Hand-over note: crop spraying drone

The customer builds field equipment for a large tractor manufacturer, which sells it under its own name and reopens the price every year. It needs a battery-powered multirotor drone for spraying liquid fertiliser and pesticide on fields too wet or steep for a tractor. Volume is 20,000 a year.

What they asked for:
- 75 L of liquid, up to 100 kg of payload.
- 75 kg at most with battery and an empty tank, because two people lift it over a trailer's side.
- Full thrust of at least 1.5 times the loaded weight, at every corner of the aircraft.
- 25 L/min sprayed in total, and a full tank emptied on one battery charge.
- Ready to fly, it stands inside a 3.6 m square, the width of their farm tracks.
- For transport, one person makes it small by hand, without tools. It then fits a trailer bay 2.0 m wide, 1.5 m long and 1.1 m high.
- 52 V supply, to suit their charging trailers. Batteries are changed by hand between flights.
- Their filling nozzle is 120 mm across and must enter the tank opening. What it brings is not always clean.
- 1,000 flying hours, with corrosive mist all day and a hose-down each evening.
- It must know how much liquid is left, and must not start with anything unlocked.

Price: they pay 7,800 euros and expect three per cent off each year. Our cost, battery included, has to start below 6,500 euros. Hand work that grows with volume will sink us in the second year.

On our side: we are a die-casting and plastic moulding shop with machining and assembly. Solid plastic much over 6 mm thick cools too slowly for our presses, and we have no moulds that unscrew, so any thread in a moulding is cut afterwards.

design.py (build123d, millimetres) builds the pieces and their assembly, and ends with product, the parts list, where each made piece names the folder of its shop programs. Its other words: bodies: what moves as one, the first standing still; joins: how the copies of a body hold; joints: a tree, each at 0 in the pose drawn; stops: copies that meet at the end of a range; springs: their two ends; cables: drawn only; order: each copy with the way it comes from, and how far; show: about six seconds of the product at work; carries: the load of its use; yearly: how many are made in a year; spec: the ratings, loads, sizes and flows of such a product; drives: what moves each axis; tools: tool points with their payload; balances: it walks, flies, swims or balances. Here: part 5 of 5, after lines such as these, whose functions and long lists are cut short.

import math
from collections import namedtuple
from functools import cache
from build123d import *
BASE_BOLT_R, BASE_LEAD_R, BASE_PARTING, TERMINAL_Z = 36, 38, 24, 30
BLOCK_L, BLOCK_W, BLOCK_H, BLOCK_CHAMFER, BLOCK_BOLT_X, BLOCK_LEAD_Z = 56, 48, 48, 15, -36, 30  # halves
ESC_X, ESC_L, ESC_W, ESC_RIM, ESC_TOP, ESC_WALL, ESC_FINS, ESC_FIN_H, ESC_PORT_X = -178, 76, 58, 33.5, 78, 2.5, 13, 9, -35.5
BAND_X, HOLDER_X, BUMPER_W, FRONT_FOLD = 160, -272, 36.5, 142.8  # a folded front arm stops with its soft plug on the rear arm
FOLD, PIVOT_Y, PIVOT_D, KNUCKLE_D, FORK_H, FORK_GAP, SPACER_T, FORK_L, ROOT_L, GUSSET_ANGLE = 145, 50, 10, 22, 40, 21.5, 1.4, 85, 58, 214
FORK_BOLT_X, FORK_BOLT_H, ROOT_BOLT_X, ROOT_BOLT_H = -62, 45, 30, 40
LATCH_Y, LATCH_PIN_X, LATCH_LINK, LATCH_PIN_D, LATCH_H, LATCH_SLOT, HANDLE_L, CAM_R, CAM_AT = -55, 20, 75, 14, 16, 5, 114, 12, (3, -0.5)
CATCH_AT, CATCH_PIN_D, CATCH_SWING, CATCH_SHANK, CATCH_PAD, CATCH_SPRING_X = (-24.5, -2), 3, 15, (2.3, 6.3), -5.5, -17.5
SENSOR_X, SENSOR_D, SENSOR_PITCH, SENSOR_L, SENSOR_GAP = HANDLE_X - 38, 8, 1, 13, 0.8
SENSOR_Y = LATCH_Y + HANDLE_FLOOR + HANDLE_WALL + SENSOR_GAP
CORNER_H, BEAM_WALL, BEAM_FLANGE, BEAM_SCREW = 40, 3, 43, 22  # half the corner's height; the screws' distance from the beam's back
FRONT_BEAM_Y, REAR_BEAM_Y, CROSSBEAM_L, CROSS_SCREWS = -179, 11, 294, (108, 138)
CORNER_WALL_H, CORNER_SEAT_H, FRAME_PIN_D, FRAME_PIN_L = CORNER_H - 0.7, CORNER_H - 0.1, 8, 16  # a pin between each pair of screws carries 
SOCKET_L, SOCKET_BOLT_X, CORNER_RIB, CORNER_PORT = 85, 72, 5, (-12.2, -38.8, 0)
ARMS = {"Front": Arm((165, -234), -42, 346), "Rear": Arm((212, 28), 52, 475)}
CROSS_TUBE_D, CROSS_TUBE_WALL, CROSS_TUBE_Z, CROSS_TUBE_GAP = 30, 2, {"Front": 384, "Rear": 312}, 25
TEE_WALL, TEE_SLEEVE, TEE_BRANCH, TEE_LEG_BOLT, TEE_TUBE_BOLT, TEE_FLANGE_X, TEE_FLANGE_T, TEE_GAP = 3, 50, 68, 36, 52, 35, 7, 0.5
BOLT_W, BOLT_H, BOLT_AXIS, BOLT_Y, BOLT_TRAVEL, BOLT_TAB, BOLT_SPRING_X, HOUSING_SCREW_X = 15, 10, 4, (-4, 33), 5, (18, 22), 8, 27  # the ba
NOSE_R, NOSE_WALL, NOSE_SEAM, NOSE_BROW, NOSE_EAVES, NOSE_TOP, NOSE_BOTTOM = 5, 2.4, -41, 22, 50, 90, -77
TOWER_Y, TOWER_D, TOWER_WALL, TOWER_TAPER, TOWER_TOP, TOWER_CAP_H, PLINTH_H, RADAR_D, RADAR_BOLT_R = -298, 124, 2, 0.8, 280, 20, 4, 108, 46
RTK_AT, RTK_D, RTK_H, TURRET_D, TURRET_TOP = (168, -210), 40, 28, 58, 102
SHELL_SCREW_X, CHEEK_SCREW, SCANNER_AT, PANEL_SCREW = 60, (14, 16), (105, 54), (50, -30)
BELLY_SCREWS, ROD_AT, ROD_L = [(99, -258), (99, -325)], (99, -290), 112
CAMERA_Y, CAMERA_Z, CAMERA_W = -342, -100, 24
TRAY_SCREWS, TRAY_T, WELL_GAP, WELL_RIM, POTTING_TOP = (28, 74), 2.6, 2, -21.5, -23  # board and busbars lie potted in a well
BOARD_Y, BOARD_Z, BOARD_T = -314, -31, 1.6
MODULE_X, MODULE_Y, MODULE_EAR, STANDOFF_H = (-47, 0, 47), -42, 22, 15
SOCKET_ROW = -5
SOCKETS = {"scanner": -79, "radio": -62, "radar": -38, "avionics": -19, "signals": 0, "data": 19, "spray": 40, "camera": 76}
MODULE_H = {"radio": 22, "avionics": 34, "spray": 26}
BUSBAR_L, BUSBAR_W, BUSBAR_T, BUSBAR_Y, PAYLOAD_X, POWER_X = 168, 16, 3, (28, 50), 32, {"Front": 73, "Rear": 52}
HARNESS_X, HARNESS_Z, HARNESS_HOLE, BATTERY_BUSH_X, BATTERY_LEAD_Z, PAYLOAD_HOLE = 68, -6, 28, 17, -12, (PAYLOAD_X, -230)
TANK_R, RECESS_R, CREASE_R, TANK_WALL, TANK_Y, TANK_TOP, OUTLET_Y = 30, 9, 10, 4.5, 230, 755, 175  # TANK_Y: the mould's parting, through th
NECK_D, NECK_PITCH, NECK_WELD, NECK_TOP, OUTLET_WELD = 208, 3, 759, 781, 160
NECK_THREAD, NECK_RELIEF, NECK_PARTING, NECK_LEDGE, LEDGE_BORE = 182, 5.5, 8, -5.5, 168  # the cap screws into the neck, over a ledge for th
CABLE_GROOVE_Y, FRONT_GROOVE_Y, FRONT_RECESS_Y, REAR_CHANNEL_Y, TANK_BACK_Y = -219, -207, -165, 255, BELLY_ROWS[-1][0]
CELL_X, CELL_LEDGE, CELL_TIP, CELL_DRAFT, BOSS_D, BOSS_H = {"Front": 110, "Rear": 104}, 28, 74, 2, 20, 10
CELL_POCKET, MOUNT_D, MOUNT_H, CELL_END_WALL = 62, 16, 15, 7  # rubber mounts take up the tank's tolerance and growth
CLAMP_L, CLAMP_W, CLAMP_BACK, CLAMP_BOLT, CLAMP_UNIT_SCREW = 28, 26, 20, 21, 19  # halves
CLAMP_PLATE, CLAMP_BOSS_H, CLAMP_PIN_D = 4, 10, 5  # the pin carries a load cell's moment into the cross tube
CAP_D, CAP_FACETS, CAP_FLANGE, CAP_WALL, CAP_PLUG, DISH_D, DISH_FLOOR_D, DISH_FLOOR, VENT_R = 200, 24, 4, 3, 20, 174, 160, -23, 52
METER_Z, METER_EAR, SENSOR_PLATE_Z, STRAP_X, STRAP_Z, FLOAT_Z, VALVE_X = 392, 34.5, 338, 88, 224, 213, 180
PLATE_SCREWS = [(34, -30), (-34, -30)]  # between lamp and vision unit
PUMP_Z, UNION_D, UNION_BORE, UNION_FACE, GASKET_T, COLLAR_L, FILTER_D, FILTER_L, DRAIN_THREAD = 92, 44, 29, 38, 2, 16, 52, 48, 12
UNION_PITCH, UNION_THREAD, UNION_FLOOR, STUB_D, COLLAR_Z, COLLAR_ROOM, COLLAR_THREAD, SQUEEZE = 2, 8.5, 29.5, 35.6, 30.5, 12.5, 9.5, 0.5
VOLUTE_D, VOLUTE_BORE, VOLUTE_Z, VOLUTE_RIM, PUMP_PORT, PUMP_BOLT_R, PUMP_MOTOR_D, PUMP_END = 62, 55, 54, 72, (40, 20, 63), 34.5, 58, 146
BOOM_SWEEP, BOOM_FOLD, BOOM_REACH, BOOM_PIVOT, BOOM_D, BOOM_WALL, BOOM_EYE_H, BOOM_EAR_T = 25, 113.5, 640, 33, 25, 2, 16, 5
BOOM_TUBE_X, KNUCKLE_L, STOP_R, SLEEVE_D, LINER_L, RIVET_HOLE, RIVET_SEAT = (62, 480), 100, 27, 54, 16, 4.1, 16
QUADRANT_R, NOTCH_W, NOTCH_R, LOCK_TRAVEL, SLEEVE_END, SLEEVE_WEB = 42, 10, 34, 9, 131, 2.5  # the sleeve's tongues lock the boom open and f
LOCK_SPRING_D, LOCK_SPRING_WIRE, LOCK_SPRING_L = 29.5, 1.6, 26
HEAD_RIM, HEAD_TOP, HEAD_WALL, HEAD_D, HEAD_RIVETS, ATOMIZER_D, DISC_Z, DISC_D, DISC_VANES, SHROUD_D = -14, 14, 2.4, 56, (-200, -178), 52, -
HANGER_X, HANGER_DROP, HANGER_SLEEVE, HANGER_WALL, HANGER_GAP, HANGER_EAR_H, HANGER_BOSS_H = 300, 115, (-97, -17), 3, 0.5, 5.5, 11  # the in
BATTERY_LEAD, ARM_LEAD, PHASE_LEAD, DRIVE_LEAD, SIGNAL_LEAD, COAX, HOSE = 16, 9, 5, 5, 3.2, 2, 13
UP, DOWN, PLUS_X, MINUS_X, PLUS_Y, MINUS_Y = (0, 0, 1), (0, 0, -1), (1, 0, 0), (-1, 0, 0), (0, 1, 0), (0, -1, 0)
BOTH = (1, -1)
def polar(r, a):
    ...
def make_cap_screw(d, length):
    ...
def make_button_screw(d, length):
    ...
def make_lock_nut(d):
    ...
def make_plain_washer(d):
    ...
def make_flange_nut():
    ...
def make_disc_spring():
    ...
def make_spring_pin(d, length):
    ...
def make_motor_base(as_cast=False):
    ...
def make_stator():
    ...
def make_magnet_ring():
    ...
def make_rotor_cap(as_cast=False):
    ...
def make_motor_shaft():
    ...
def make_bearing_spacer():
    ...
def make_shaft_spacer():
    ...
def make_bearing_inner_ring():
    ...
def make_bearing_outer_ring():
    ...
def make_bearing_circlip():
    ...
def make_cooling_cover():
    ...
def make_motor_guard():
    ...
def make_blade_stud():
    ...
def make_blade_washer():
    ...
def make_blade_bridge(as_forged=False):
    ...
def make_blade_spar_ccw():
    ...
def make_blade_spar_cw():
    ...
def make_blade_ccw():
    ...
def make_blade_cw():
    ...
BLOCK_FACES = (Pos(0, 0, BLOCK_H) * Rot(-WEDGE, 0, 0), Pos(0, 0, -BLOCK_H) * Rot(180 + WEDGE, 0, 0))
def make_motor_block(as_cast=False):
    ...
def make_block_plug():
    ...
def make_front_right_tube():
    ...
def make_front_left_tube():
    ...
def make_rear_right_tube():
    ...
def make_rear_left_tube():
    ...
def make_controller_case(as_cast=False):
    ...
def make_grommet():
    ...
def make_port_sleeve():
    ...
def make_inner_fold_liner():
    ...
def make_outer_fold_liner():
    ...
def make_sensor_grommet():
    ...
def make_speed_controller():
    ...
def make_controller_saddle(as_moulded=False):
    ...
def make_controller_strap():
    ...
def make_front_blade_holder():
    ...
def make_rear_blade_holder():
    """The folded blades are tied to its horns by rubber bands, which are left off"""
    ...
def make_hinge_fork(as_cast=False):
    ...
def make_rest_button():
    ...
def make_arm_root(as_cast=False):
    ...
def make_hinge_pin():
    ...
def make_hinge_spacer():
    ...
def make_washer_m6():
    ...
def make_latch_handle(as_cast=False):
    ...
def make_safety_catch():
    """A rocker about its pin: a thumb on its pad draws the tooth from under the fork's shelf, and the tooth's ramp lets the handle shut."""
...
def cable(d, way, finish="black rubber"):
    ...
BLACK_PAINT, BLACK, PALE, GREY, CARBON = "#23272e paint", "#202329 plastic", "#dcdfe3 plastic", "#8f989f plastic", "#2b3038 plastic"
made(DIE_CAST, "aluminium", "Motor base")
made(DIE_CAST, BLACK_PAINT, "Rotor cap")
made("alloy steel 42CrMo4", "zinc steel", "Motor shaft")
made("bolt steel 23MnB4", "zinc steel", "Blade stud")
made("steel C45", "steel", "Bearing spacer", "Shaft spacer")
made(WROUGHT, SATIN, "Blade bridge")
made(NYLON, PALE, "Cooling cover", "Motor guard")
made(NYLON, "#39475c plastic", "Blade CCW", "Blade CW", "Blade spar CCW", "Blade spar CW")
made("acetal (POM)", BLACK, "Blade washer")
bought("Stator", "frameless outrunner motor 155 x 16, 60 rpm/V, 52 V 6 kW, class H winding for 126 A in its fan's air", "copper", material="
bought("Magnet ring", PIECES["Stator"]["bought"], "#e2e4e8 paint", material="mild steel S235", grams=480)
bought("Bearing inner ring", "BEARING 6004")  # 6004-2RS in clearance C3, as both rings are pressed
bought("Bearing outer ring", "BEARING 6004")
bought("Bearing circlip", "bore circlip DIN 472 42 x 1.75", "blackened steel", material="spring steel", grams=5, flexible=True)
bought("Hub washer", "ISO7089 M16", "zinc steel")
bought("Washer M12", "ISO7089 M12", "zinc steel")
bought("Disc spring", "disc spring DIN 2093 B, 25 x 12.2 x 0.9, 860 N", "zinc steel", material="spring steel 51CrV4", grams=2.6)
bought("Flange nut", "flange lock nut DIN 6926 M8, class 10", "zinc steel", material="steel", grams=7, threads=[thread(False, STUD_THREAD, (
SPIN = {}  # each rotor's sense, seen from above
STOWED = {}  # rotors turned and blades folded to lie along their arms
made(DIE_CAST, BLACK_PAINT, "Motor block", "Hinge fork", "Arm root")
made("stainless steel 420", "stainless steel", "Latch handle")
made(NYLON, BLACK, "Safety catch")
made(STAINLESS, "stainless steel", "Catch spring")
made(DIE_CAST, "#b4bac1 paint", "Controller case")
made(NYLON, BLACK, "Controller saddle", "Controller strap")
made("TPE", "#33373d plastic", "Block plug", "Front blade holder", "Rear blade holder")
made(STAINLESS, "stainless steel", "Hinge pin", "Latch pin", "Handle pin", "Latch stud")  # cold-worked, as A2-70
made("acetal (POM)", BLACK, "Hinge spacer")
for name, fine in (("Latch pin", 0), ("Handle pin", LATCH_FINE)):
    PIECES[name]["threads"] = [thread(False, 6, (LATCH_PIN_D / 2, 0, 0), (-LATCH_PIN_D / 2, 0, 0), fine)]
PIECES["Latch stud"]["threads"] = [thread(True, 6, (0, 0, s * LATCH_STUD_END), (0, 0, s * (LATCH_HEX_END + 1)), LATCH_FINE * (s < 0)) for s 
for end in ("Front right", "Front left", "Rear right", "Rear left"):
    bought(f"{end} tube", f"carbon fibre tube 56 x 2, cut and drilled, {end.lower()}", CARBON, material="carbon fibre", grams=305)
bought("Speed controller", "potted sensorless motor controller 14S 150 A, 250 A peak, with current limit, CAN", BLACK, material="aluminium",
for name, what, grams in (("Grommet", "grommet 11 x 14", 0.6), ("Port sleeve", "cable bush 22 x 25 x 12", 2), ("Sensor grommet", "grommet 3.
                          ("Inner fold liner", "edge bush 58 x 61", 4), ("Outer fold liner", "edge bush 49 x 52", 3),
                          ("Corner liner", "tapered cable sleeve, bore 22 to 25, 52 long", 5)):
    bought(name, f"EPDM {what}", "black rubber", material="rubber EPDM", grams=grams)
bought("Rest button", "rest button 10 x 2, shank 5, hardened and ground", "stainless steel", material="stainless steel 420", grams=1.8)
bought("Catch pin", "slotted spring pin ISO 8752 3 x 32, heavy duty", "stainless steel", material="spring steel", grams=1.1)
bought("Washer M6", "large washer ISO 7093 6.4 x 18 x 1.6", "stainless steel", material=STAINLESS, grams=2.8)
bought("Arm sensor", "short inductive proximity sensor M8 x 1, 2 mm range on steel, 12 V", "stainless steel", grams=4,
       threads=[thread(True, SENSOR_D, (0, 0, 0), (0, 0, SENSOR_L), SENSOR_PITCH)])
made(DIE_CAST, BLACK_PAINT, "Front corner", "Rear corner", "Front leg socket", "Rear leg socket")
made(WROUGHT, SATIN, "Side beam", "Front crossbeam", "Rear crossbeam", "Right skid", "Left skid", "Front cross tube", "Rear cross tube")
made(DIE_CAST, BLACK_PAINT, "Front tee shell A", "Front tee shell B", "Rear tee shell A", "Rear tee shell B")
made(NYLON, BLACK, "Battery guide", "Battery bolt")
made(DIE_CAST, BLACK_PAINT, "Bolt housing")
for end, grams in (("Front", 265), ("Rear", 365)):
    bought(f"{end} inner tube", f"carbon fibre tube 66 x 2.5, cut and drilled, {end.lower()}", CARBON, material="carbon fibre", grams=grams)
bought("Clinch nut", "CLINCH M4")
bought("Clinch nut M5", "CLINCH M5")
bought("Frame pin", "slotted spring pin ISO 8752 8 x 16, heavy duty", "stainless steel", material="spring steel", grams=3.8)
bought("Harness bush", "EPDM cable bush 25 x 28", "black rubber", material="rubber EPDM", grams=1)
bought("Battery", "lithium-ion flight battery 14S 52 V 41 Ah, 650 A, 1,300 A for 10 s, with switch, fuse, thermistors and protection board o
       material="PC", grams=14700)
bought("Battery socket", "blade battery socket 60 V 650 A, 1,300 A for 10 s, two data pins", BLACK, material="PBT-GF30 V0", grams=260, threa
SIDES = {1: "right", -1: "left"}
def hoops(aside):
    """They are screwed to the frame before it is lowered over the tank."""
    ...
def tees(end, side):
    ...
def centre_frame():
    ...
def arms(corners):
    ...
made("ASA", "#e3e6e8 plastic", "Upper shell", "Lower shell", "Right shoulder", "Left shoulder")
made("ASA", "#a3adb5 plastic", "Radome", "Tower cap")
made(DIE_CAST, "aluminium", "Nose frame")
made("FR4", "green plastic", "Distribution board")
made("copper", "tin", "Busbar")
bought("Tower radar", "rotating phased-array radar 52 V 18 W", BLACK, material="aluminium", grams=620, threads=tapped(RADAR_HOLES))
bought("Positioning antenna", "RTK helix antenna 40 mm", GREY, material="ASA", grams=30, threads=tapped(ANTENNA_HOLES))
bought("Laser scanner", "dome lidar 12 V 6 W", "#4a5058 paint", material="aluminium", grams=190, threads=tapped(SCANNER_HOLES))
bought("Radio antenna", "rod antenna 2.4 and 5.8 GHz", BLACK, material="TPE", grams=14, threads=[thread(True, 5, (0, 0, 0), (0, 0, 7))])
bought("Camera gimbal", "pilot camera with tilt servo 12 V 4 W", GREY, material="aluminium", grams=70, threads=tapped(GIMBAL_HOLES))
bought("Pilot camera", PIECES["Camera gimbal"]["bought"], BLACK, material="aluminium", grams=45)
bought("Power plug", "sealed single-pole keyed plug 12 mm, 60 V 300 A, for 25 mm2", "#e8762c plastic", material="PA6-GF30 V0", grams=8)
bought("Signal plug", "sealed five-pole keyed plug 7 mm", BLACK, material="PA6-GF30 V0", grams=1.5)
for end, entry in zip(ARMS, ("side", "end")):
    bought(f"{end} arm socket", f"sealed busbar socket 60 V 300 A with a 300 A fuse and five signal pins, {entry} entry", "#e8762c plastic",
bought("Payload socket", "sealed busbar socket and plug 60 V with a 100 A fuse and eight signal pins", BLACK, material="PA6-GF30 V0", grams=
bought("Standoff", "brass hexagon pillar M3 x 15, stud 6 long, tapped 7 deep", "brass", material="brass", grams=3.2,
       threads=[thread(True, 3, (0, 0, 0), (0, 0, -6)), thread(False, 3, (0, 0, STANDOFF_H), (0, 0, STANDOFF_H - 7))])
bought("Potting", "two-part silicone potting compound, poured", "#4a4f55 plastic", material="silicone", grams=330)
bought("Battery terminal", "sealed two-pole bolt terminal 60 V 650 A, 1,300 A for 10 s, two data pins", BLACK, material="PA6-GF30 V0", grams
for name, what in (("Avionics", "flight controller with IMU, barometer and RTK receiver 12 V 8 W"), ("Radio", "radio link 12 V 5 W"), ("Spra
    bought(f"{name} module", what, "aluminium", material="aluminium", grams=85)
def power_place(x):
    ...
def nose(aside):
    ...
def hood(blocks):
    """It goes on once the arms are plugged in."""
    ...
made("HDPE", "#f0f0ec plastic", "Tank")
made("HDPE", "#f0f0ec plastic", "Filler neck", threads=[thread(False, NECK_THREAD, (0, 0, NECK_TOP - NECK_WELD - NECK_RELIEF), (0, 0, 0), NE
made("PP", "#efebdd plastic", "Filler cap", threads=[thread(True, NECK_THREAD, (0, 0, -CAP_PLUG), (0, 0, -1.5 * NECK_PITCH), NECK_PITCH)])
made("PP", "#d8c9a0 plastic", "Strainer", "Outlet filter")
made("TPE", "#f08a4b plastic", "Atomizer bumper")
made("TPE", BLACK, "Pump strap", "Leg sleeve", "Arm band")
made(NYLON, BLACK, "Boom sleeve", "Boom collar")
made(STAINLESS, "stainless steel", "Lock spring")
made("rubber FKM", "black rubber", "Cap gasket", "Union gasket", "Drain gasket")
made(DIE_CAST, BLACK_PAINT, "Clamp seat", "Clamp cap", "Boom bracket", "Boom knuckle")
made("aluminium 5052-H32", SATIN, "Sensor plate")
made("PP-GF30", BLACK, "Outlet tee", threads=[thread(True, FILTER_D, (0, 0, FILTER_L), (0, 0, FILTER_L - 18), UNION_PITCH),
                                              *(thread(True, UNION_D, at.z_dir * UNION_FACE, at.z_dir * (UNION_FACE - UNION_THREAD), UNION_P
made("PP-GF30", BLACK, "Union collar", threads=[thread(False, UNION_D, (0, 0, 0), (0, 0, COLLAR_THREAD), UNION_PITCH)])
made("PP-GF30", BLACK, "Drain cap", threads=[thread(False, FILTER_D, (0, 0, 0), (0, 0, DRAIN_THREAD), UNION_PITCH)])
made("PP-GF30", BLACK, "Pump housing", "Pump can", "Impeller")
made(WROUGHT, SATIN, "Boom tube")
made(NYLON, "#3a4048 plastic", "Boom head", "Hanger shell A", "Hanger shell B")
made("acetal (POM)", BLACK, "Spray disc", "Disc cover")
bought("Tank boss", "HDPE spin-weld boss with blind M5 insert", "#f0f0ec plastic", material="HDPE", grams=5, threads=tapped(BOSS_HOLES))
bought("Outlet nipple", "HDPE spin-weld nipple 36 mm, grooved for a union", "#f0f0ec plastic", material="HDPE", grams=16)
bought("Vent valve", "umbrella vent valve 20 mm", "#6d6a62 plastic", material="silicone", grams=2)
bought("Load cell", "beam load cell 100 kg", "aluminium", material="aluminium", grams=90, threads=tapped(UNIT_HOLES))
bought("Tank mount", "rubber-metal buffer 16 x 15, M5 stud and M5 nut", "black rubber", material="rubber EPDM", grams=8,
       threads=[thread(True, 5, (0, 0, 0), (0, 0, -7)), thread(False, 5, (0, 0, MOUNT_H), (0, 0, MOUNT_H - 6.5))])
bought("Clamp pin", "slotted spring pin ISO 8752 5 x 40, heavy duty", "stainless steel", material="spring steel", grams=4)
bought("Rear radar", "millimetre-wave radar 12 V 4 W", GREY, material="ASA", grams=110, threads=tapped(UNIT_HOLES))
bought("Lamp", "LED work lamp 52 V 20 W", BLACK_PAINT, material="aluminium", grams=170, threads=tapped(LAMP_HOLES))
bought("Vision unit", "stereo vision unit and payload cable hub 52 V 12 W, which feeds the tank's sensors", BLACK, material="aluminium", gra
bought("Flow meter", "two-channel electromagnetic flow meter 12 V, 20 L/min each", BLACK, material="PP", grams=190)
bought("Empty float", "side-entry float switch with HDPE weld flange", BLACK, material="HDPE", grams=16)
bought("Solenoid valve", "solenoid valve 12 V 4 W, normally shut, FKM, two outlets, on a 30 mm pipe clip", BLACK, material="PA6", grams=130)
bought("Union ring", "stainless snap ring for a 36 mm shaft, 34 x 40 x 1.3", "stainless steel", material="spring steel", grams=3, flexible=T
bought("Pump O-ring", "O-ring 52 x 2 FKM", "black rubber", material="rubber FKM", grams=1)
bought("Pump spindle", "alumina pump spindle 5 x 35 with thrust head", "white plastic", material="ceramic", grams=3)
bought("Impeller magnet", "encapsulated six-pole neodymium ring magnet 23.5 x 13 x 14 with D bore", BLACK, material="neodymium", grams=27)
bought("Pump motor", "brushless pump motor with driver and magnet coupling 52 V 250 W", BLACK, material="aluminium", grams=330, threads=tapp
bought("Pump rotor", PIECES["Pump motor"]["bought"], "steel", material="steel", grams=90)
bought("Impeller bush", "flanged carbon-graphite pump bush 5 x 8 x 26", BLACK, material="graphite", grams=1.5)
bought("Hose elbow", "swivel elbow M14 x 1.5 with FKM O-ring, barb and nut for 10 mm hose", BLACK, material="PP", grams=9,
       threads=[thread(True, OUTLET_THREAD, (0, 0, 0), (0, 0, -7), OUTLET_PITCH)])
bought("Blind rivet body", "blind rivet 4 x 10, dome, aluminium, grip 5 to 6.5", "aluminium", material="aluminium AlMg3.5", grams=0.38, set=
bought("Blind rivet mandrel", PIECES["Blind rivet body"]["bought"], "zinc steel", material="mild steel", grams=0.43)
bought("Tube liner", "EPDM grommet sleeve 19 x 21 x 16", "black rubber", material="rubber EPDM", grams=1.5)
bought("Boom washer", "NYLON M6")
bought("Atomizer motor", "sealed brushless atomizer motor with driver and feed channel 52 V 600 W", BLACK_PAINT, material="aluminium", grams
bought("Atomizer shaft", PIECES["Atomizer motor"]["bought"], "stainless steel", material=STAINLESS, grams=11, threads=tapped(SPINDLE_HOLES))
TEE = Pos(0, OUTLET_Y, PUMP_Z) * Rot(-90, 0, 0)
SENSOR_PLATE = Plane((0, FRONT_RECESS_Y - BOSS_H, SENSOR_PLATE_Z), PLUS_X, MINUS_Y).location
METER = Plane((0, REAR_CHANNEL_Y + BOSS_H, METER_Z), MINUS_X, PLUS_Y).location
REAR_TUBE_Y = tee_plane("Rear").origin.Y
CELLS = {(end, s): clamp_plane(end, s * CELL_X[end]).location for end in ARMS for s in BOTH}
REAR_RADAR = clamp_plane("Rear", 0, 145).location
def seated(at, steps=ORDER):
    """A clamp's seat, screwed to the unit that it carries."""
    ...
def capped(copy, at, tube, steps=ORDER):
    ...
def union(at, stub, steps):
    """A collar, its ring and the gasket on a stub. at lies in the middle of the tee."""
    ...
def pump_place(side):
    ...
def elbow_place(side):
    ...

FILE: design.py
def pump(side):
    name, at = f"{SIDES[side]} pump", pump_place(side)
    aside = group(name)
    impeller = mount("Impeller", at, name, steps=aside)
    magnet = mount("Impeller magnet", at, name, steps=aside, press=impeller)
    mount("Impeller bush", at, name, DOWN, steps=aside, press=impeller)
    spindle = mount("Pump spindle", at, way=DOWN, steps=aside)
    mount("Pump can", at, steps=aside, press=spindle)
    mount("Pump O-ring", at * Pos(0, 0, VOLUTE_RIM - 1.2), way=DOWN, steps=aside)
    housing = mount("Pump housing", at, way=DOWN, steps=aside)
    case, rotor = put("Pump motor", at), put("Pump rotor", at, name)
    step([case, rotor], at, steps=aside)
    JOINS.append([magnet, rotor, "magnet"])  # they never touch: the field turns the impeller through the can
    screws("Cap", 3, 20, at, [(*p, VOLUTE_Z + 6) for p in PUMP_BOLTS], DOWN, steps=aside)
    union(at, housing, aside)
    mount("Hose elbow", elbow_place(side), steps=aside)
    strap = Pos(side * STRAP_X, OUTLET_Y, PUMP_Z) * Plane.YZ.location
    mount("Pump strap", strap, way=(0, 0, side), travel=80, steps=aside, press=case)
    step([f"@{name}"], at)
    screws("Button", 5, 12, strap, [STRAP_HOLES[0].at], PLUS_X)
    hinge(name, "frame", at, (0, 0, 80), DOWN)  # forward sweeps the liquid into the outlet
    DRIVES.append({"joint": name, "by": [case, rotor], "rated": 0.25, "peak": 0.5, "speed": 54000})


def tank():
    """The tank on its load cells and cross tubes."""
    vessel = mount("Tank", Pos())
    tops = [*(at * Pos(0, 0, CELL_TIP) * FLIP for at in CELLS.values()), *(SENSOR_PLATE * Pos(*p) for p in PLATE_SCREWS),
            *(METER * Pos(s * METER_EAR, 0, 0) for s in BOTH), *(Plane((s * STRAP_X, TANK_BACK_Y + BOSS_H, STRAP_Z), z_dir=PLUS_Y).location for s in BOTH)]
    for top in tops:
        mount("Tank boss", top * Pos(0, 0, -BOSS_H), travel=110, weld=vessel)
    mount("Filler neck", Pos(0, TANK_Y, NECK_WELD), weld=vessel)
    union(Pos(TEE.position), mount("Outlet nipple", NIPPLE, weld=vessel), ORDER)
    mount("Empty float", Plane((0, TANK_BACK_Y, FLOAT_Z), z_dir=PLUS_Y).location, travel=60, weld=vessel)
    mount("Flow meter", METER, travel=110)
    screws("Button", 5, 12, METER, [(s * METER_EAR, 0, 4) for s in BOTH])
    seats = {}
    for key, at in CELLS.items():
        mount("Tank mount", at * Pos(0, 0, CELL_TIP) * FLIP, travel=100)
        mount("Load cell", at, way=DOWN, travel=100)
        step(screws("Cap", 5, 12, at, [(0, 0, CELL_TIP - MOUNT_H - CELL_END_WALL)], DOWN, steps=[]), at, DOWN, 110)
        seats[key] = seated(at)
    for end, way in zip(ARMS, (MINUS_Y, PLUS_Y)):
        aside = group(f"{end.lower()} cross tube")
        tube = mount(f"{end} cross tube", tee_plane(end).location * Pos(tee_plane(end).origin.X - cross_tube_length(end) / 2, 0, 0), steps=aside)
        if end == "Rear":
            steps = group("rear radar", aside)
            mount("Rear radar", REAR_RADAR, steps=steps)
            copy = seated(REAR_RADAR, steps)
            step(["@rear radar"], REAR_RADAR, steps=aside)
            capped(copy, REAR_RADAR, tube, aside)
            for s in BOTH:
                mount("Solenoid valve", Pos(s * VALVE_X, REAR_TUBE_Y, CROSS_TUBE_Z[end]), way=(s, 0, 0), travel=130, steps=aside, clamp=tube)
        step([f"@{end.lower()} cross tube"], Pos(), way, 90)
        for s in BOTH:
            capped(seats[end, s], CELLS[end, s], tube)
            mount("Clamp pin", CELLS[end, s], way=DOWN, travel=44, press=tube)


def tank_fittings():
    aside = group("front sensors")
    for piece in ("Sensor plate", "Lamp", "Vision unit"):
        mount(piece, SENSOR_PLATE, steps=aside)
    screws("Button", 4, 10, SENSOR_PLATE, [(*h.at[:2], 0) for h in LAMP_HOLES + VISION_HOLES], DOWN, steps=aside)
    step(["@front sensors"], SENSOR_PLATE, travel=130)
    screws("Button", 5, 10, SENSOR_PLATE, [(*p, PLATE_T) for p in PLATE_SCREWS])
    mount("Outlet tee", TEE, way=PLUS_Y, travel=30)
    mount("Outlet filter", TEE, travel=80)
    mount("Drain gasket", TEE * Pos(0, 0, FILTER_L - SQUEEZE / 2))
    mount("Drain cap", TEE * Pos(0, 0, FILTER_L + GASKET_T - 15))
    for side in BOTH:
        pump(side)
    neck = Pos(0, TANK_Y, NECK_TOP)
    mount("Strainer", Pos(0, TANK_Y, NECK_WELD + NECK_LEDGE), travel=100, rests="Filler neck-1")
    mount("Cap gasket", neck * Pos(0, 0, -SQUEEZE / 2))
    top = neck * Pos(0, 0, GASKET_T)
    cap = mount("Filler cap", top)
    for p in VENTS:
        mount("Vent valve", top * Pos(*p, DISH_FLOOR), press=cap)


def boom_place(side):
    x = tee_plane("Rear").origin.X + TEE_FLANGE_X + BOOM_PIVOT
    return Pos(side * x, REAR_TUBE_Y, CROSS_TUBE_Z["Rear"]) * Rot(0, 0, BOOM_SWEEP if side > 0 else 180 - BOOM_SWEEP)


def atomizer(name, boom, at, aside):
    """Its motor is screwed up into a cup, and the disc onto its shaft."""
    case, shaft = put("Atomizer motor", at, boom), put("Atomizer shaft", at, name)
    step([case, shaft], at, DOWN, steps=aside)
    screws("Cap", 3, 10, at, [(*p, HEAD_TOP) for p in ATOMIZER_BOLTS], UP, boom, aside)
    mount("Atomizer bumper", at * Pos(0, 0, -28), boom, DOWN, 70, aside, press=case)
    steps = group(name, aside)
    disc = mount("Spray disc", at * Pos(0, 0, DISC_Z), name, steps=steps)
    mount("Disc cover", at * Pos(0, 0, DISC_Z + 11), name, steps=steps, weld=disc)
    step([f"@{name}"], at, DOWN, steps=aside)
    screws("Cap", 3, 10, at, [(0, 0, DISC_Z)], DOWN, name, aside)
    hinge(name, boom, at, (0, 0, -50))
    DRIVES.append({"joint": name, "by": [case, shaft], "rated": 0.38, "peak": 0.5, "speed": 90000})  # 10 L/min at 15,000 rpm takes 0.24 N m


def hanger(side, at, tube, aside):
    """It is slid along the boom with its atomizer, and then clamped."""
    name, across = f"{SIDES[side]} boom", at * Rot(90, 0, 0)
    steps = group(f"{name} hanger", aside)
    for shell, s in zip("AB", BOTH):
        mount(f"Hanger shell {shell}", across, name, (0, 0, s), steps=steps, clamp=tube)
    atomizer(f"{SIDES[side]} inner atomizer", name, at, steps)
    step([f"@{name} hanger"], at, PLUS_X, 300, aside)
    screws("Cap", 4, 16, across, [(*p, HANGER_EAR_H) for p in HANGER_BOLTS], UP, name, aside)


def boom(side):
    name, at = f"{SIDES[side]} boom", boom_place(side)
    flange = Plane(at.position - Vector(side * BOOM_PIVOT, 0, 0), PLUS_Y, (side, 0, 0)).location
    bracket = mount("Boom bracket", flange)
    screws("Cap", 5, 12, flange, [(*p, 5) for p in BRACKET_BOLTS])
    aside, tip = group(name), at * Pos(BOOM_REACH, 0, 0)
    knuckle = mount("Boom knuckle", at * (Rot() if side > 0 else FLIP), name, steps=aside)
    steps = group(f"{name} tube", aside)
    tube = mount("Boom tube", at * Pos(BOOM_TUBE_X[0], 0, 0), name, steps=steps, glue=knuckle)
    for x, way in zip(BOOM_TUBE_X, (MINUS_X, PLUS_X)):
        mount("Tube liner", at * Pos(x - LINER_L / 2, 0, 0), name, way, steps=steps, press=tube)
    step([f"@{name} tube"], at, PLUS_X, 70, aside)
    lock, along = f"{name} lock", at * Plane.YZ.location
    sleeve = mount("Boom sleeve", along, lock, travel=460, steps=aside)
    spring("Lock spring", along * Pos(0, 0, LOCK_SPRING_X + LOCK_SPRING_L) * FLIP, LOCK_SPRING_L, name, lock, DOWN, 400, aside)
    collar = mount("Boom collar", along, name, travel=370, steps=aside, glue=tube)
    hinge(name, "frame", at, axis=(0, 0, -side), range=[0, BOOM_FOLD], after={lock: LOCK_TRAVEL}, holds_by=[sleeve, bracket])
    hanger(side, at * Pos(HANGER_X, 0, -HANGER_DROP), tube, aside)
    mount("Boom head", tip, name, steps=aside)
    for x in HEAD_RIVETS:
        step([put(f"Blind rivet {part}", tip * Pos(x, 0, RIVET_SEAT), name) for part in ("body", "mandrel")], tip, steps=aside)
    atomizer(f"{SIDES[side]} atomizer", name, tip, aside)
    step([f"@{name}"], at, PLUS_X, 80)
    step([put("Boom washer", at * Pos(0, 0, z)) for z in (BOOM_EYE_H, -EAR_GAP)], Pos(), MINUS_Y, 55)
    screws("Cap", 6, 55, at, [(0, 0, EAR_GAP + BOOM_EAR_T)])
    nuts(6, at, [(0, 0, -EAR_GAP - BOOM_EAR_T)], DOWN)
    slide(lock, name, at * Pos(KNUCKLE_L, 0, 0), PLUS_X, LOCK_TRAVEL)
    STOPS.extend([{"joint": lock, "at": 0, "between": [sleeve, knuckle]}, {"joint": lock, "at": LOCK_TRAVEL, "between": [sleeve, collar]}])
    STOPS.extend({"joint": name, "at": end, "between": [knuckle, bracket]} for end in (0, BOOM_FOLD))


RED, HOSE_TINT = "#b3261e plastic", "#c9e2e4 plastic"


def level(angle, rise=0.0):
    return (*polar(1, angle), rise)


def arm_cables(end, side, fold, tip):
    """Plus, minus and CAN from the board to the controllers, the arm sensor's lead, and the phases."""
    arm, at, up = f"{end.lower()} {SIDES[side]} arm", arm_place(end, side), heading(FRAME, UP)
    socket = at * (Rot() if side > 0 else FLIP)
    plus, minus, signals = (run(power_place(side * POWER_X[end]) * port, ((0, 0, PLUG_GRIP), UP)) for port, _ in arm_ports(end))
    if end == "Front":
        way = run(socket, ((CORNER_PORT[0], -36, 0), level(86)), ((22, -5, 0), PLUS_X), ((SOCKET_BOLT_X, -17, 0), PLUS_X))
    else:
        way = run(FRAME, ((HARNESS_X - 1, FRONT_BEAM_Y - 2, HARNESS_Z), level(52)), ((100, -167, HARNESS_Z), PLUS_X), ((129, -167, HARNESS_Z), PLUS_X),
                  ((165, -131, HARNESS_Z), PLUS_Y), ((164, -45, 0), PLUS_Y), side=side)
        way += run(socket, ((-64, 0, 0), PLUS_X), ((-20, 0, 0), PLUS_X), ((SOCKET_BOLT_X, -17, 0), PLUS_X))
    way += run(fold, *[((-300, -20, 0), PLUS_X)] * (end == "Rear"), ((-215, 21, 0), PLUS_X), ((-140, -22, 0), PLUS_X))  # the waves in both tubes are the slack for the fold
    sensor = beside(way, 0, 4.3 * (-1 if (side > 0) == (end == "Front") else 1), up)
    cable(SIGNAL_LEAD, signals + sensor[:-1] + run(fold, ((-150, -10, 12), PLUS_X), ((SENSOR_X - 16, -18, 10), (1, -0.3, -0.4)), ((SENSOR_X, SENSOR_Y + SENSOR_L + 6, 0), MINUS_Y),
                                                   ((SENSOR_X, SENSOR_Y + SENSOR_L, 0), MINUS_Y)))
    port = ESC_X + ESC_PORT_X
    way += run(fold, ((FORK_BOLT_X, 18, 0), PLUS_X)) + run(fold, ((ROOT_BOLT_X + 10, 18, 0), PLUS_X), ((108, -19, 0), PLUS_X), ((186, 19, 0), PLUS_X), body=arm)
    way += run(tip, ((port - 42, -18, 0), PLUS_X), ((port, 24, 0), PLUS_Y), ((port, ESC_TOP - ESC_WALL - 15, 0), PLUS_Y), body=arm)
    cable(ARM_LEAD, plus + beside(way, ARM_LEAD / 2 + 0.1, 0, up), RED)
    cable(ARM_LEAD, minus + beside(way, -ARM_LEAD / 2 - 0.1, 0, up))
    cable(SIGNAL_LEAD, signals + beside(way, 0, 4.3 * (1 if (side > 0) == (end == "Front") else -1), up))
    for s, face in zip(BOTH, BLOCK_FACES):
        way = run(tip, ((ESC_X + 54, 44, s * 24), PLUS_X), ((ESC_X + ESC_L + 1, 44, s * 24), PLUS_X), ((-71, 49, s * 27), (1, 0, s * 0.15)),
                  ((-49.5, 39.5, s * BLOCK_LEAD_Z), level(-48)), ((-43.5, 17, s * 33), (0.1, -1, s * 0.35)), body=arm)
        way += run(tip * face, ((-BASE_LEAD_R, 0, 2.5), (0.05, -s * 0.15, 1)), ((-BASE_LEAD_R, -s * 2, TERMINAL_Z), UP), body=arm)
        for strand in strands(way, PHASE_LEAD, heading(tip, (0, 0, s))):
            cable(PHASE_LEAD, strand, BLACK)

def nose_cables():
    def socket(name):
        return [((SOCKETS[name], BOARD_Y + SOCKET_ROW, z), UP) for z in (BOARD_Z + BOARD_T, POTTING_TOP + 6)]

    def port(name, x=0, drop=4):
        """The back of a module."""
        return (MODULE_X[list(MODULE_H).index(name)] + x, BOARD_Y + MODULE_Y + 17, BOARD_Z + STANDOFF_H + MODULE_H[name] - drop), MINUS_Y

    way = run(FRAME, ((0, FRONT_BEAM_Y, BATTERY_LEAD_Z), MINUS_Y), ((0, BOARD_Y + POWER_ROW + 18, BATTERY_LEAD_Z), MINUS_Y))
    cable(BATTERY_LEAD, beside(way, 0, 13), RED)
    cable(BATTERY_LEAD, beside(way, 0, -13))
    cable(SIGNAL_LEAD, beside(way, 9, 19))
    for name, unit, x in (("radio", "radio", -15), ("avionics", "avionics", -16), ("signals", "avionics", 0), ("data", "avionics", 16), ("spray", "spray", -7)):
        cable(SIGNAL_LEAD, run(FRAME, *socket(name), port(unit, x, MODULE_H[unit] - 18)))
    cable(DRIVE_LEAD, run(FRAME, *socket("radar"), ((0, TOWER_Y, NOSE_TOP + PLINTH_H), UP)))
    cable(SIGNAL_LEAD, run(FRAME, *socket("scanner"), ((-100, -304, 14), (-1, 0.3, 0))) + run(FRAME * cheek_face(SCANNER_AT, -1).location, ((0, 0, 0), UP)))
    cable(SIGNAL_LEAD, run(FRAME, *socket("camera"), ((94, -324, -2), (1, -0.4, 0)), ((112, -334, -30), DOWN), ((96, -340, -48), MINUS_X), ((20, CAMERA_Y, -56), (-1, 0, -0.2)),
                           ((0, CAMERA_Y, NOSE_BOTTOM), DOWN)))
    for s in BOTH:
        cable(COAX, run(FRAME, ((RTK_AT[0] - 12, RTK_AT[1], TURRET_TOP), DOWN), ((RTK_AT[0] - 12, RTK_AT[1], 76), DOWN), ((132, -218, 56), (-1, -0.4, 0)),
                        ((50, -270, 45), (-1, -1, -0.4)), side=s) + run(FRAME, port("avionics", s * 12)))
        cable(COAX, run(FRAME, ((*ROD_AT, 7 - CORNER_H), UP), ((76, -304, 8), (-1, -0.2, 0)), side=s) + run(FRAME, *[((-18, -306, 8), MINUS_X)] * (s > 0), port("radio", 4 + s * 9)))


def payload_cables():
    """The payload's lead hangs down the tank's front groove to the hub, whose leads run back under the tank in two bundles."""
    here, hub_y, tube_z = Pos(), FRONT_RECESS_Y - BOSS_H - 20, CROSS_TUBE_Z["Rear"]
    way = run(power_place(PAYLOAD_X), ((0, 6, POWER_H), UP), ((0, 25, POWER_H + 20), PLUS_Y)) + run(FRAME, *(((*PAYLOAD_HOLE, z), DOWN) for z in (8, NOSE_BOTTOM)))
    way += run(here, ((0, -229, 500), DOWN), ((0, -228, 450), DOWN), ((4, -226, 410), (0.2, 0, -1)), ((32, -227, 372), (1, 0.2, -0.9)), ((46, -214, 335), (0, 0.2, -1)),
               ((40, hub_y - 14, SENSOR_PLATE_Z + HUB_Y[1]), DOWN))
    for strand in strands(way, DRIVE_LEAD, PLUS_X):  # plus, minus and data
        cable(DRIVE_LEAD, strand)
    cable(SIGNAL_LEAD, run(SENSOR_PLATE, ((0, -44, 20), PLUS_Y), ((0, -22, 20), PLUS_Y)))
    for s in BOTH:
        def bundle(k, *stations):
            start = run(here, ((HUB_W, hub_y, 254), (1, 0.3, -0.3)), ((74, -150, 226), (0.25, 1, -0.5)), ((104, -30, 182), (0.4, 1, -0.2)), ((148, 70, 178), (0.2, 1, 0)),
                        ((153, 125, 177), PLUS_Y), side=s)
            return beside(start, 5.2 * (k % 2), 5.2 * s * (1 - k // 2)) + run(here, *stations, side=s)

        def cell(end):
            return run(CELLS[end, s], ((0, -24.5, CLAMP_BACK + 4), PLUS_Y))

        boom, valve_y, at = f"{SIDES[s]} boom", REAR_TUBE_Y + VALVE_OUT, boom_place(s)
        behind = ((153, 240, 176), PLUS_Y)
        cable(SIGNAL_LEAD, run(SENSOR_PLATE, ((POD_X, HUB_Y[1] + POD_W, sum(POD_Z) / 2), PLUS_Y), side=s) + cell("Front"))
        cable(SIGNAL_LEAD, bundle(1, ((147, 240, 181), PLUS_Y), ((128, 298, 198), (-0.4, 0.7, 0.7)), ((CELL_X["Rear"], 305, 250), UP)) + cell("Rear"))
        cable(DRIVE_LEAD, bundle(2, ((PUMP_END - 2, OUTLET_Y, PUMP_Z + 38), DOWN)))
        cable(SIGNAL_LEAD, bundle(3, behind, ((158, 312, 204), (0, 1, 0.9)), ((VALVE_X - 20, valve_y, tube_z - 12), UP)))
        middle = [((146, 240, 174), (-0.1, 1, 0)), ((118, 300, 176), (-0.7, 0.7, 0)), ((50, 336, 205), (-0.7, 0.1, 0.7))]
        if s > 0:
            cable(SIGNAL_LEAD, bundle(0, *middle, ((40, 286, 290), (0, -0.3, 1)), ((42, 283, 356), UP), ((28, 283, 372), MINUS_X)))
            cable(SIGNAL_LEAD, run(here, ((0, TANK_BACK_Y + 14, FLOAT_Z), PLUS_Y), ((0, 326, 232), UP), ((0, 270, 310), UP), ((0, 270, METER_Z - 30), UP)))
        else:
            cable(SIGNAL_LEAD, bundle(0, *middle) + run(REAR_RADAR, ((0, 24, CLAMP_BACK + 16), MINUS_Y)))
        knuckle = at * (Rot() if s > 0 else FLIP)
        through = run(knuckle, ((17, 27, 0), level(-66)), ((58, 0, 0), PLUS_X), body=boom) + run(at, ((BOOM_TUBE_X[1] + 10, 0, -1.8), PLUS_X), body=boom)
        cable(DRIVE_LEAD, bundle(4, ((162, 240, 176), (0.15, 1, 0)), ((250, 400, 232), (0.8, 0.8, 0.3)), ((310, 436, 258), (1, 0, 0.3)), ((350, 396, 292), (0.3, -0.75, 0.6))) + beside(through, 0, s * 6.8)
              + run(at, ((BOOM_REACH - 20, 0, -2), PLUS_X), body=boom))
        loop = [((258, 388, 286), (0.05, 0.77, -0.64)), ((302, 425, 262), (1, 0, 0.1)), ((344, 395, 291), (0.3, -0.75, 0.6))]  # slack for the boom's fold
        cable(HOSE, run(here, ((VALVE_X + 38, valve_y, tube_z), PLUS_X), *loop, side=s) + beside(through, 0, -s * 2.2)
              + run(at, ((BOOM_REACH - 42, 0, -46), PLUS_X), body=boom), HOSE_TINT)
        under = run(here, ((296, 314, 238), PLUS_X), side=s) + run(at, ((30, 0, -68), (1, 0, 0.05)), ((130, 0, -80), (1, 0, -0.45)), body=boom)  # across the pivot's axis, so that the fold takes up no slack
        inner = at * Pos(HANGER_X, 0, -HANGER_DROP)
        cable(HOSE, run(here, ((VALVE_X, valve_y, tube_z - VALVE_BRANCH), DOWN), ((224, 338, 238), (1, -0.45, -0.1)), side=s) + under + run(inner, ((-42, 0, -46), PLUS_X), body=boom), HOSE_TINT)
        cable(DRIVE_LEAD, bundle(5, ((178, 240, 186), (0.5, 1, 0.3)), ((230, 304, 238), (1, 0.5, 0.5))) + beside(under, 9.5) + run(inner, ((-58, 0, 0), PLUS_X), ((-20, 0, 0), PLUS_X), body=boom))
        meter_y = REAR_CHANNEL_Y + BOSS_H + 20
        cable(HOSE, run(elbow_place(s), ((26, 0, 14), PLUS_X)) + run(here, ((60, 262, 146), (-0.1, 1, 0)), ((38, 314, 204), (-0.35, 0.1, 1)), ((14, meter_y, 316), UP), ((14, meter_y, METER_Z - 54), UP), side=s), HOSE_TINT)
        cable(HOSE, run(here, ((14, meter_y, METER_Z + 54), UP), ((30, 328, 496), (0.4, 0.9, 0)), ((40, 378, 446), (0.05, 0, -1)), ((68, valve_y + 8, 358), (0.5, -0.1, -1)),
                        ((VALVE_X - 38, valve_y, tube_z), PLUS_X), side=s), HOSE_TINT)


tank()
tank_fittings()
FRAME_STEPS, CORNERS, GUIDES = centre_frame()
hoops(FRAME_STEPS)
SOCKET_COPIES = nose(FRAME_STEPS)
step(["@centre frame"], Pos(), travel=850)
for leg in CORNERS:
    tees(*leg)
for key, places in arms(CORNERS).items():
    arm_cables(*key, *places)
hood(SOCKET_COPIES)
for hand in BOTH:
    boom(hand)
nose_cables()
payload_cables()
BATTERY = mount("Battery", FRAME, travel=300)
ORDER[-1]["aside"] = {"Battery bolt-1": [BOLT_TRAVEL * v for v in heading(FRAME, PLUS_Y)]}
JOINS.extend([BATTERY, guide, "rests"] for guide in GUIDES)  # on its four pegs, under the bolt


def working(turns, spraying):
    """Each rotor turned its own way, and the pumps and discs."""
    return {**{name: 360 * turns * way for name, way in SPIN.items()}, **{f"{s} {unit}": 360 * spraying * way for s in SIDES.values() for unit, way in (("pump", 1), ("atomizer", -1), ("inner atomizer", -1))}}


def on_arms(part, angle):
    return {f"{end.lower()} {SIDES[side]} {part}": angle for end, side in CORNERS}


def copies(name, piece):
    return [place * piece for place in PLACES[name]]


if __name__ == "__main__":
    assembly = Compound(children=[
        *copies("Tank", make_tank()),  # Tank
        *copies("Tank boss", make_tank_boss()),  # Tank boss
        *copies("Filler neck", make_filler_neck()),  # Filler neck
        *copies("Outlet nipple", make_outlet_nipple()),  # Outlet nipple
        *copies("Union collar", make_union_collar()),  # Union collar
        *copies("Union ring", make_union_ring()),  # Union ring
        *copies("Union gasket", make_union_gasket()),  # Union gasket
        *copies("Empty float", make_empty_float()),  # Empty float
        *copies("Flow meter", make_flow_meter()),  # Flow meter
        *copies("Button screw M5x12", make_button_screw(5, 12)),  # Button screw M5x12
        *copies("Tank mount", make_tank_mount()),  # Tank mount
        *copies("Load cell", make_load_cell()),  # Load cell
        *copies("Cap screw M5x12", make_cap_screw(5, 12)),  # Cap screw M5x12
        *copies("Clamp seat", make_clamp_seat()),  # Clamp seat
        *copies("Front cross tube", make_front_cross_tube()),  # Front cross tube
        *copies("Clamp cap", make_clamp_cap()),  # Clamp cap
        *copies("Cap screw M4x20", make_cap_screw(4, 20)),  # Cap screw M4x20
        *copies("Clamp pin", make_spring_pin(CLAMP_PIN_D, 2 * CLAMP_BACK)),  # Clamp pin
        *copies("Rear cross tube", make_rear_cross_tube()),  # Rear cross tube
        *copies("Rear radar", make_rear_radar()),  # Rear radar
        *copies("Solenoid valve", make_solenoid_valve()),  # Solenoid valve
        *copies("Sensor plate", make_sensor_plate()),  # Sensor plate
        *copies("Lamp", make_lamp()),  # Lamp
        *copies("Vision unit", make_vision_unit()),  # Vision unit
        *copies("Button screw M4x10", make_button_screw(4, 10)),  # Button screw M4x10
        *copies("Button screw M5x10", make_button_screw(5, 10)),  # Button screw M5x10
        *copies("Outlet tee", make_outlet_tee()),  # Outlet tee
        *copies("Outlet filter", make_outlet_filter()),  # Outlet filter
        *copies("Drain gasket", make_drain_gasket()),  # Drain gasket
        *copies("Drain cap", make_drain_cap()),  # Drain cap
        *copies("Impeller", make_impeller()),  # Impeller
        *copies("Impeller magnet", make_impeller_magnet()),  # Impeller magnet
        *copies("Impeller bush", make_impeller_bush()),  # Impeller bush
        *copies("Pump spindle", make_pump_spindle()),  # Pump spindle
        *copies("Pump can", make_pump_can()),  # Pump can
        *copies("Pump O-ring", make_pump_o_ring()),  # Pump O-ring
        *copies("Pump housing", make_pump_housing()),  # Pump housing
        *copies("Pump motor", make_pump_motor()),  # Pump motor
        *copies("Pump rotor", make_pump_rotor()),  # Pump rotor
        *copies("Cap screw M3x20", make_cap_screw(3, 20)),  # Cap screw M3x20
        *copies("Hose elbow", make_hose_elbow()),  # Hose elbow
        *copies("Pump strap", make_pump_strap()),  # Pump strap
        *copies("Cap gasket", make_cap_gasket()),  # Cap gasket
        *copies("Strainer", make_strainer()),  # Strainer
        *copies("Filler cap", make_filler_cap()),  # Filler cap
        *copies("Vent valve", make_vent_valve()),  # Vent valve
        *copies("Front crossbeam", make_front_crossbeam()),  # Front crossbeam
        *copies("Harness bush", make_harness_bush()),  # Harness bush
        *copies("Clinch nut", make_clinch_nut(4)),  # Clinch nut
        *copies("Front corner", make_front_corner()),  # Front corner
        *copies("Port sleeve", make_port_sleeve()),  # Port sleeve
        *copies("Side beam", make_side_beam()),  # Side beam
        *copies("Clinch nut M5", make_clinch_nut(5)),  # Clinch nut M5
        *copies("Rear corner", make_rear_corner()),  # Rear corner
        *copies("Rear crossbeam", make_rear_crossbeam()),  # Rear crossbeam
        *copies("Frame pin", make_spring_pin(FRAME_PIN_D, FRAME_PIN_L)),  # Frame pin
        *copies("Battery guide", make_battery_guide()),  # Battery guide
        *copies("Bolt housing", make_bolt_housing()),  # Bolt housing
        *copies("Battery bolt", make_battery_bolt()),  # Battery bolt
        *copies("Catch spring", make_catch_spring()),  # Catch spring
        *copies("Battery socket", make_battery_socket()),  # Battery socket
        *copies("Right skid", make_right_skid()),  # Right skid
        *copies("Leg sleeve", make_leg_sleeve()),  # Leg sleeve
        *copies("Front leg socket", make_front_leg_socket()),  # Front leg socket
        *copies("Cap screw M5x50", make_cap_screw(5, 50)),  # Cap screw M5x50
        *copies("Rear leg socket", make_rear_leg_socket()),  # Rear leg socket
        *copies("Cap screw M5x16", make_cap_screw(5, 16)),  # Cap screw M5x16
        *copies("Left skid", make_left_skid()),  # Left skid
        *copies("Nose frame", make_nose_frame()),  # Nose frame
        *copies("Distribution board", make_distribution_board()),  # Distribution board
        *copies("Busbar", make_busbar()),  # Busbar
        *copies("Battery terminal", make_battery_terminal()),  # Battery terminal
        *copies("Payload socket", make_payload_socket()),  # Payload socket
        *copies("Front arm socket", make_front_arm_socket()),  # Front arm socket
        *copies("Rear arm socket", make_rear_arm_socket()),  # Rear arm socket
        *copies("Cap screw M3x6", make_cap_screw(3, 6)),  # Cap screw M3x6
        *copies("Standoff", make_standoff()),  # Standoff
        *copies("Potting", make_potting()),  # Potting
        *copies("Radio module", make_radio_module()),  # Radio module
        *copies("Avionics module", make_avionics_module()),  # Avionics module
        *copies("Spray module", make_spray_module()),  # Spray module
        *copies("Cap screw M3x8", make_cap_screw(3, 8)),  # Cap screw M3x8
        *copies("Lower shell", make_lower_shell()),  # Lower shell
        *copies("Camera gimbal", make_camera_gimbal()),  # Camera gimbal
        *copies("Pilot camera", make_pilot_camera()),  # Pilot camera
        *copies("Button screw M4x8", make_button_screw(4, 8)),  # Button screw M4x8
        *copies("Radio antenna", make_radio_antenna()),  # Radio antenna
        *copies("Front tee shell A", make_front_tee_shell_a()),  # Front tee shell A
        *copies("Front tee shell B", make_front_tee_shell_b()),  # Front tee shell B
        *copies("Cap screw M5x45", make_cap_screw(5, 45)),  # Cap screw M5x45
        *copies("Lock nut M5", make_lock_nut(5)),  # Lock nut M5
        *copies("Rear tee shell A", make_rear_tee_shell_a()),  # Rear tee shell A
        *copies("Rear tee shell B", make_rear_tee_shell_b()),  # Rear tee shell B
        *copies("Front inner tube", make_front_inner_tube()),  # Front inner tube
        *copies("Cap screw M6x90", make_cap_screw(6, 90)),  # Cap screw M6x90
        *copies("Sensor grommet", make_sensor_grommet()),  # Sensor grommet
        *copies("Hinge fork", make_hinge_fork()),  # Hinge fork
        *copies("Inner fold liner", make_inner_fold_liner()),  # Inner fold liner
        *copies("Rest button", make_rest_button()),  # Rest button
        *copies("Arm sensor", make_arm_sensor()),  # Arm sensor
        *copies("Front right tube", make_front_right_tube()),  # Front right tube
        *copies("Front blade holder", make_front_blade_holder()),  # Front blade holder
        *copies("Rear blade holder", make_rear_blade_holder()),  # Rear blade holder
        *copies("Arm root", make_arm_root()),  # Arm root
        *copies("Cap screw M6x80", make_cap_screw(6, 80)),  # Cap screw M6x80
        *copies("Outer fold liner", make_outer_fold_liner()),  # Outer fold liner
        *copies("Motor block", make_motor_block()),  # Motor block
        *copies("Block plug", make_block_plug()),  # Block plug
        *copies("Grommet", make_grommet()),  # Grommet
        *copies("Controller case", make_controller_case()),  # Controller case
        *copies("Speed controller", make_speed_controller()),  # Speed controller
        *copies("Controller saddle", make_controller_saddle()),  # Controller saddle
        *copies("Button screw M4x12", make_button_screw(4, 12)),  # Button screw M4x12
        *copies("Controller strap", make_controller_strap()),  # Controller strap
        *copies("Cap screw M4x16", make_cap_screw(4, 16)),  # Cap screw M4x16
        *copies("Hinge spacer", make_hinge_spacer()),  # Hinge spacer
        *copies("Hinge pin", make_hinge_pin()),  # Hinge pin
        *copies("Washer M6", make_washer_m6()),  # Washer M6
        *copies("Cap screw M6x12", make_cap_screw(6, 12)),  # Cap screw M6x12
        *copies("Latch pin", make_latch_pin()),  # Latch pin
        *copies("Latch stud", make_latch_stud()),  # Latch stud
        *copies("Latch handle", make_latch_handle()),  # Latch handle
        *copies("Handle pin", make_handle_pin()),  # Handle pin
        *copies("Safety catch", make_safety_catch()),  # Safety catch
        *copies("Catch pin", make_spring_pin(CATCH_PIN_D, 2 * LATCH_H)),  # Catch pin
        *copies("Motor guard", make_motor_guard()),  # Motor guard
        *copies("Motor base", make_motor_base()),  # Motor base
        *copies("Motor shaft", make_motor_shaft()),  # Motor shaft
        *copies("Bearing outer ring", make_bearing_outer_ring()),  # Bearing outer ring
        *copies("Bearing inner ring", make_bearing_inner_ring()),  # Bearing inner ring
        *copies("Shaft spacer", make_shaft_spacer()),  # Shaft spacer
        *copies("Bearing spacer", make_bearing_spacer()),  # Bearing spacer
        *copies("Bearing circlip", make_bearing_circlip()),  # Bearing circlip
        *copies("Stator", make_stator()),  # Stator
        *copies("Cap screw M6x16", make_cap_screw(6, 16)),  # Cap screw M6x16
        *copies("Rotor cap", make_rotor_cap()),  # Rotor cap
        *copies("Magnet ring", make_magnet_ring()),  # Magnet ring
        *copies("Blade stud", make_blade_stud()),  # Blade stud
        *copies("Hub washer", make_plain_washer(16)),  # Hub washer
        *copies("Washer M12", make_plain_washer(12)),  # Washer M12
        *copies("Lock nut M12", make_lock_nut(12)),  # Lock nut M12
        *copies("Cooling cover", make_cooling_cover()),  # Cooling cover
        *copies("Blade washer", make_blade_washer()),  # Blade washer
        *copies("Blade CCW", make_blade_ccw()),  # Blade CCW
        *copies("Blade spar CCW", make_blade_spar_ccw()),  # Blade spar CCW
        *copies("Blade bridge", make_blade_bridge()),  # Blade bridge
        *copies("Disc spring", make_disc_spring()),  # Disc spring
        *copies("Flange nut", make_flange_nut()),  # Flange nut
        *copies("Blade CW", make_blade_cw()),  # Blade CW
        *copies("Blade spar CW", make_blade_spar_cw()),  # Blade spar CW
        *copies("Front left tube", make_front_left_tube()),  # Front left tube
        *copies("Corner liner", make_corner_liner()),  # Corner liner
        *copies("Rear inner tube", make_rear_inner_tube()),  # Rear inner tube
        *copies("Arm band", make_arm_band()),  # Arm band
        *copies("Rear right tube", make_rear_right_tube()),  # Rear right tube
        *copies("Rear left tube", make_rear_left_tube()),  # Rear left tube
        *copies("Power plug", make_power_plug()),  # Power plug
        *copies("Signal plug", make_signal_plug()),  # Signal plug
        *copies("Upper shell", make_upper_shell()),  # Upper shell
        *copies("Tower radar", make_tower_radar()),  # Tower radar
        *copies("Radome", make_radome()),  # Radome
        *copies("Tower cap", make_tower_cap()),  # Tower cap
        *copies("Positioning antenna", make_positioning_antenna()),  # Positioning antenna
        *copies("Laser scanner", make_laser_scanner()),  # Laser scanner
        *copies("Right shoulder", make_right_shoulder()),  # Right shoulder
        *copies("Left shoulder", make_left_shoulder()),  # Left shoulder
        *copies("Boom bracket", make_boom_bracket()),  # Boom bracket
        *copies("Boom knuckle", make_boom_knuckle()),  # Boom knuckle
        *copies("Boom tube", make_boom_tube()),  # Boom tube
        *copies("Tube liner", make_tube_liner()),  # Tube liner
        *copies("Boom sleeve", make_boom_sleeve()),  # Boom sleeve
        *copies("Lock spring", make_lock_spring()),  # Lock spring
        *copies("Boom collar", make_boom_collar()),  # Boom collar
        *copies("Hanger shell A", make_hanger_shell_a()),  # Hanger shell A
        *copies("Hanger shell B", make_hanger_shell_b()),  # Hanger shell B
        *copies("Boom head", make_boom_head()),  # Boom head
        *copies("Blind rivet body", make_blind_rivet_body()),  # Blind rivet body
        *copies("Blind rivet mandrel", make_blind_rivet_mandrel()),  # Blind rivet mandrel
        *copies("Atomizer motor", make_atomizer_motor()),  # Atomizer motor
        *copies("Atomizer shaft", make_atomizer_shaft()),  # Atomizer shaft
        *copies("Cap screw M3x10", make_cap_screw(3, 10)),  # Cap screw M3x10
        *copies("Atomizer bumper", make_atomizer_bumper()),  # Atomizer bumper
        *copies("Spray disc", make_spray_disc()),  # Spray disc
        *copies("Disc cover", make_disc_cover()),  # Disc cover
        *copies("Boom washer", make_boom_washer()),  # Boom washer
        *copies("Cap screw M6x55", make_cap_screw(6, 55)),  # Cap screw M6x55
        *copies("Lock nut M6", make_lock_nut(6)),  # Lock nut M6
        *copies("Battery", make_battery()),  # Battery
    ])

product = {
    "name": "Coaxial crop spraying drone with four atomizers",
    "yearly": 20000,

    "pieces": PIECES,
    "bodies": BODIES,
    "joins": JOINS,
    "joints": JOINTS,
    "stops": STOPS,
    "springs": SPRINGS,
    "drives": DRIVES,
    # 52 V: battery (41 Ah, 650 A, 1,300 A for 10 s) > socket > two 95 mm2 leads, 80 mm long > terminal > busbars, potted. Its CAN pair > terminal > avionics module.
    #   A laden hover takes 440 N from each pair of rotors: 1,540 rpm, 18 N m a motor (19 at the rear), 560 A with the spray gear, 630 A at 46 V. All peaks together take 1,190 A.
    #   Each arm (280 A at its peak): 300 A fuse in its socket > 300 A plugs > 25 mm2 plus and minus in aramid sleeves, and a CAN pair > two 150 A controllers > three 10 mm2 PTFE wires to each motor.
    #   The motors are sensorless and brake through their controllers. Each arm sensor > signal plug > avionics module.
    # 52 V payload (43 A, 85 A at its peak), 100 A fuse in its socket > 10 mm2 PTFE leads > hub in the vision unit > lamp, two pumps (5 A), four atomizers (8 A), each with its driver on CAN.
    # 52 V tower radar, 1 A fuse. 12 V, from five 100 V 1 A converters, each with a fuse and a current limit; no lead that leaves the nose shares a rail with avionics or radio.
    #   U1 or U2, through diodes: avionics (0.7 A). U3: radio and spray module (0.7 A). U4: laser scanner, camera with its tilt servo, arm sensors with a fuse each (0.9 A).
    #   U5, by the payload lead: the valves (Q1, Q2; 0.7 A). The hub feeds rear radar, flow meter with float, and load cells.
    # Data: one CAN each for motors, for battery and radar, and for the spray gear; a 100BASE-T1 pair each for scanner, vision unit, radio and camera.
    # Stop: the battery's switch cuts every rail; the remote's stop disarms all eight controllers over CAN; they don't start while a latch handle stands open.
    "cables": CABLES,
    "order": ORDER,
    "balances": True,
    "tools": [{"on": "Tank-1", "at": [0, 108, 440], "payload_kg": 100}],  # 75 L of liquid fertiliser
    "carries": [{"on": ["Tank-1"], "newtons": 980}],
    "spec": {"grams": 75000, "size": [None, None, 975], "volts": 52,
             "flows": [{"of": "water", "bar": 2, "in": [0, OUTLET_Y, OUTLET_WELD - 16], "out": spot(elbow_place(s), (22, 0, 14)), "bore": 8} for s in BOTH]},
    "show": [{"move": {**working(1, 0), "camera tilt": 60}, "seconds": 1},
             {"move": working(5, 10), "seconds": 2.5, "steady": True},
             {"move": {**{name: angle + working(5, 10).get(name, 0) for name, angle in STOWED.items()}, **on_arms("safety catch", CATCH_SWING)}, "seconds": 0.8},
             {"move": {**on_arms("latch handle", 120), "right boom lock": LOCK_TRAVEL, "left boom lock": LOCK_TRAVEL}, "seconds": 0.4},
             {"move": on_arms("latch link", 45), "seconds": 0.3},
             {"move": {"front right arm": FRONT_FOLD, "front left arm": FRONT_FOLD, "right boom": BOOM_FOLD, "left boom": BOOM_FOLD}, "seconds": 1},
             {"move": {"rear right arm": FOLD, "rear left arm": FOLD, "right boom lock": 0, "left boom lock": 0}, "seconds": 1}],
}
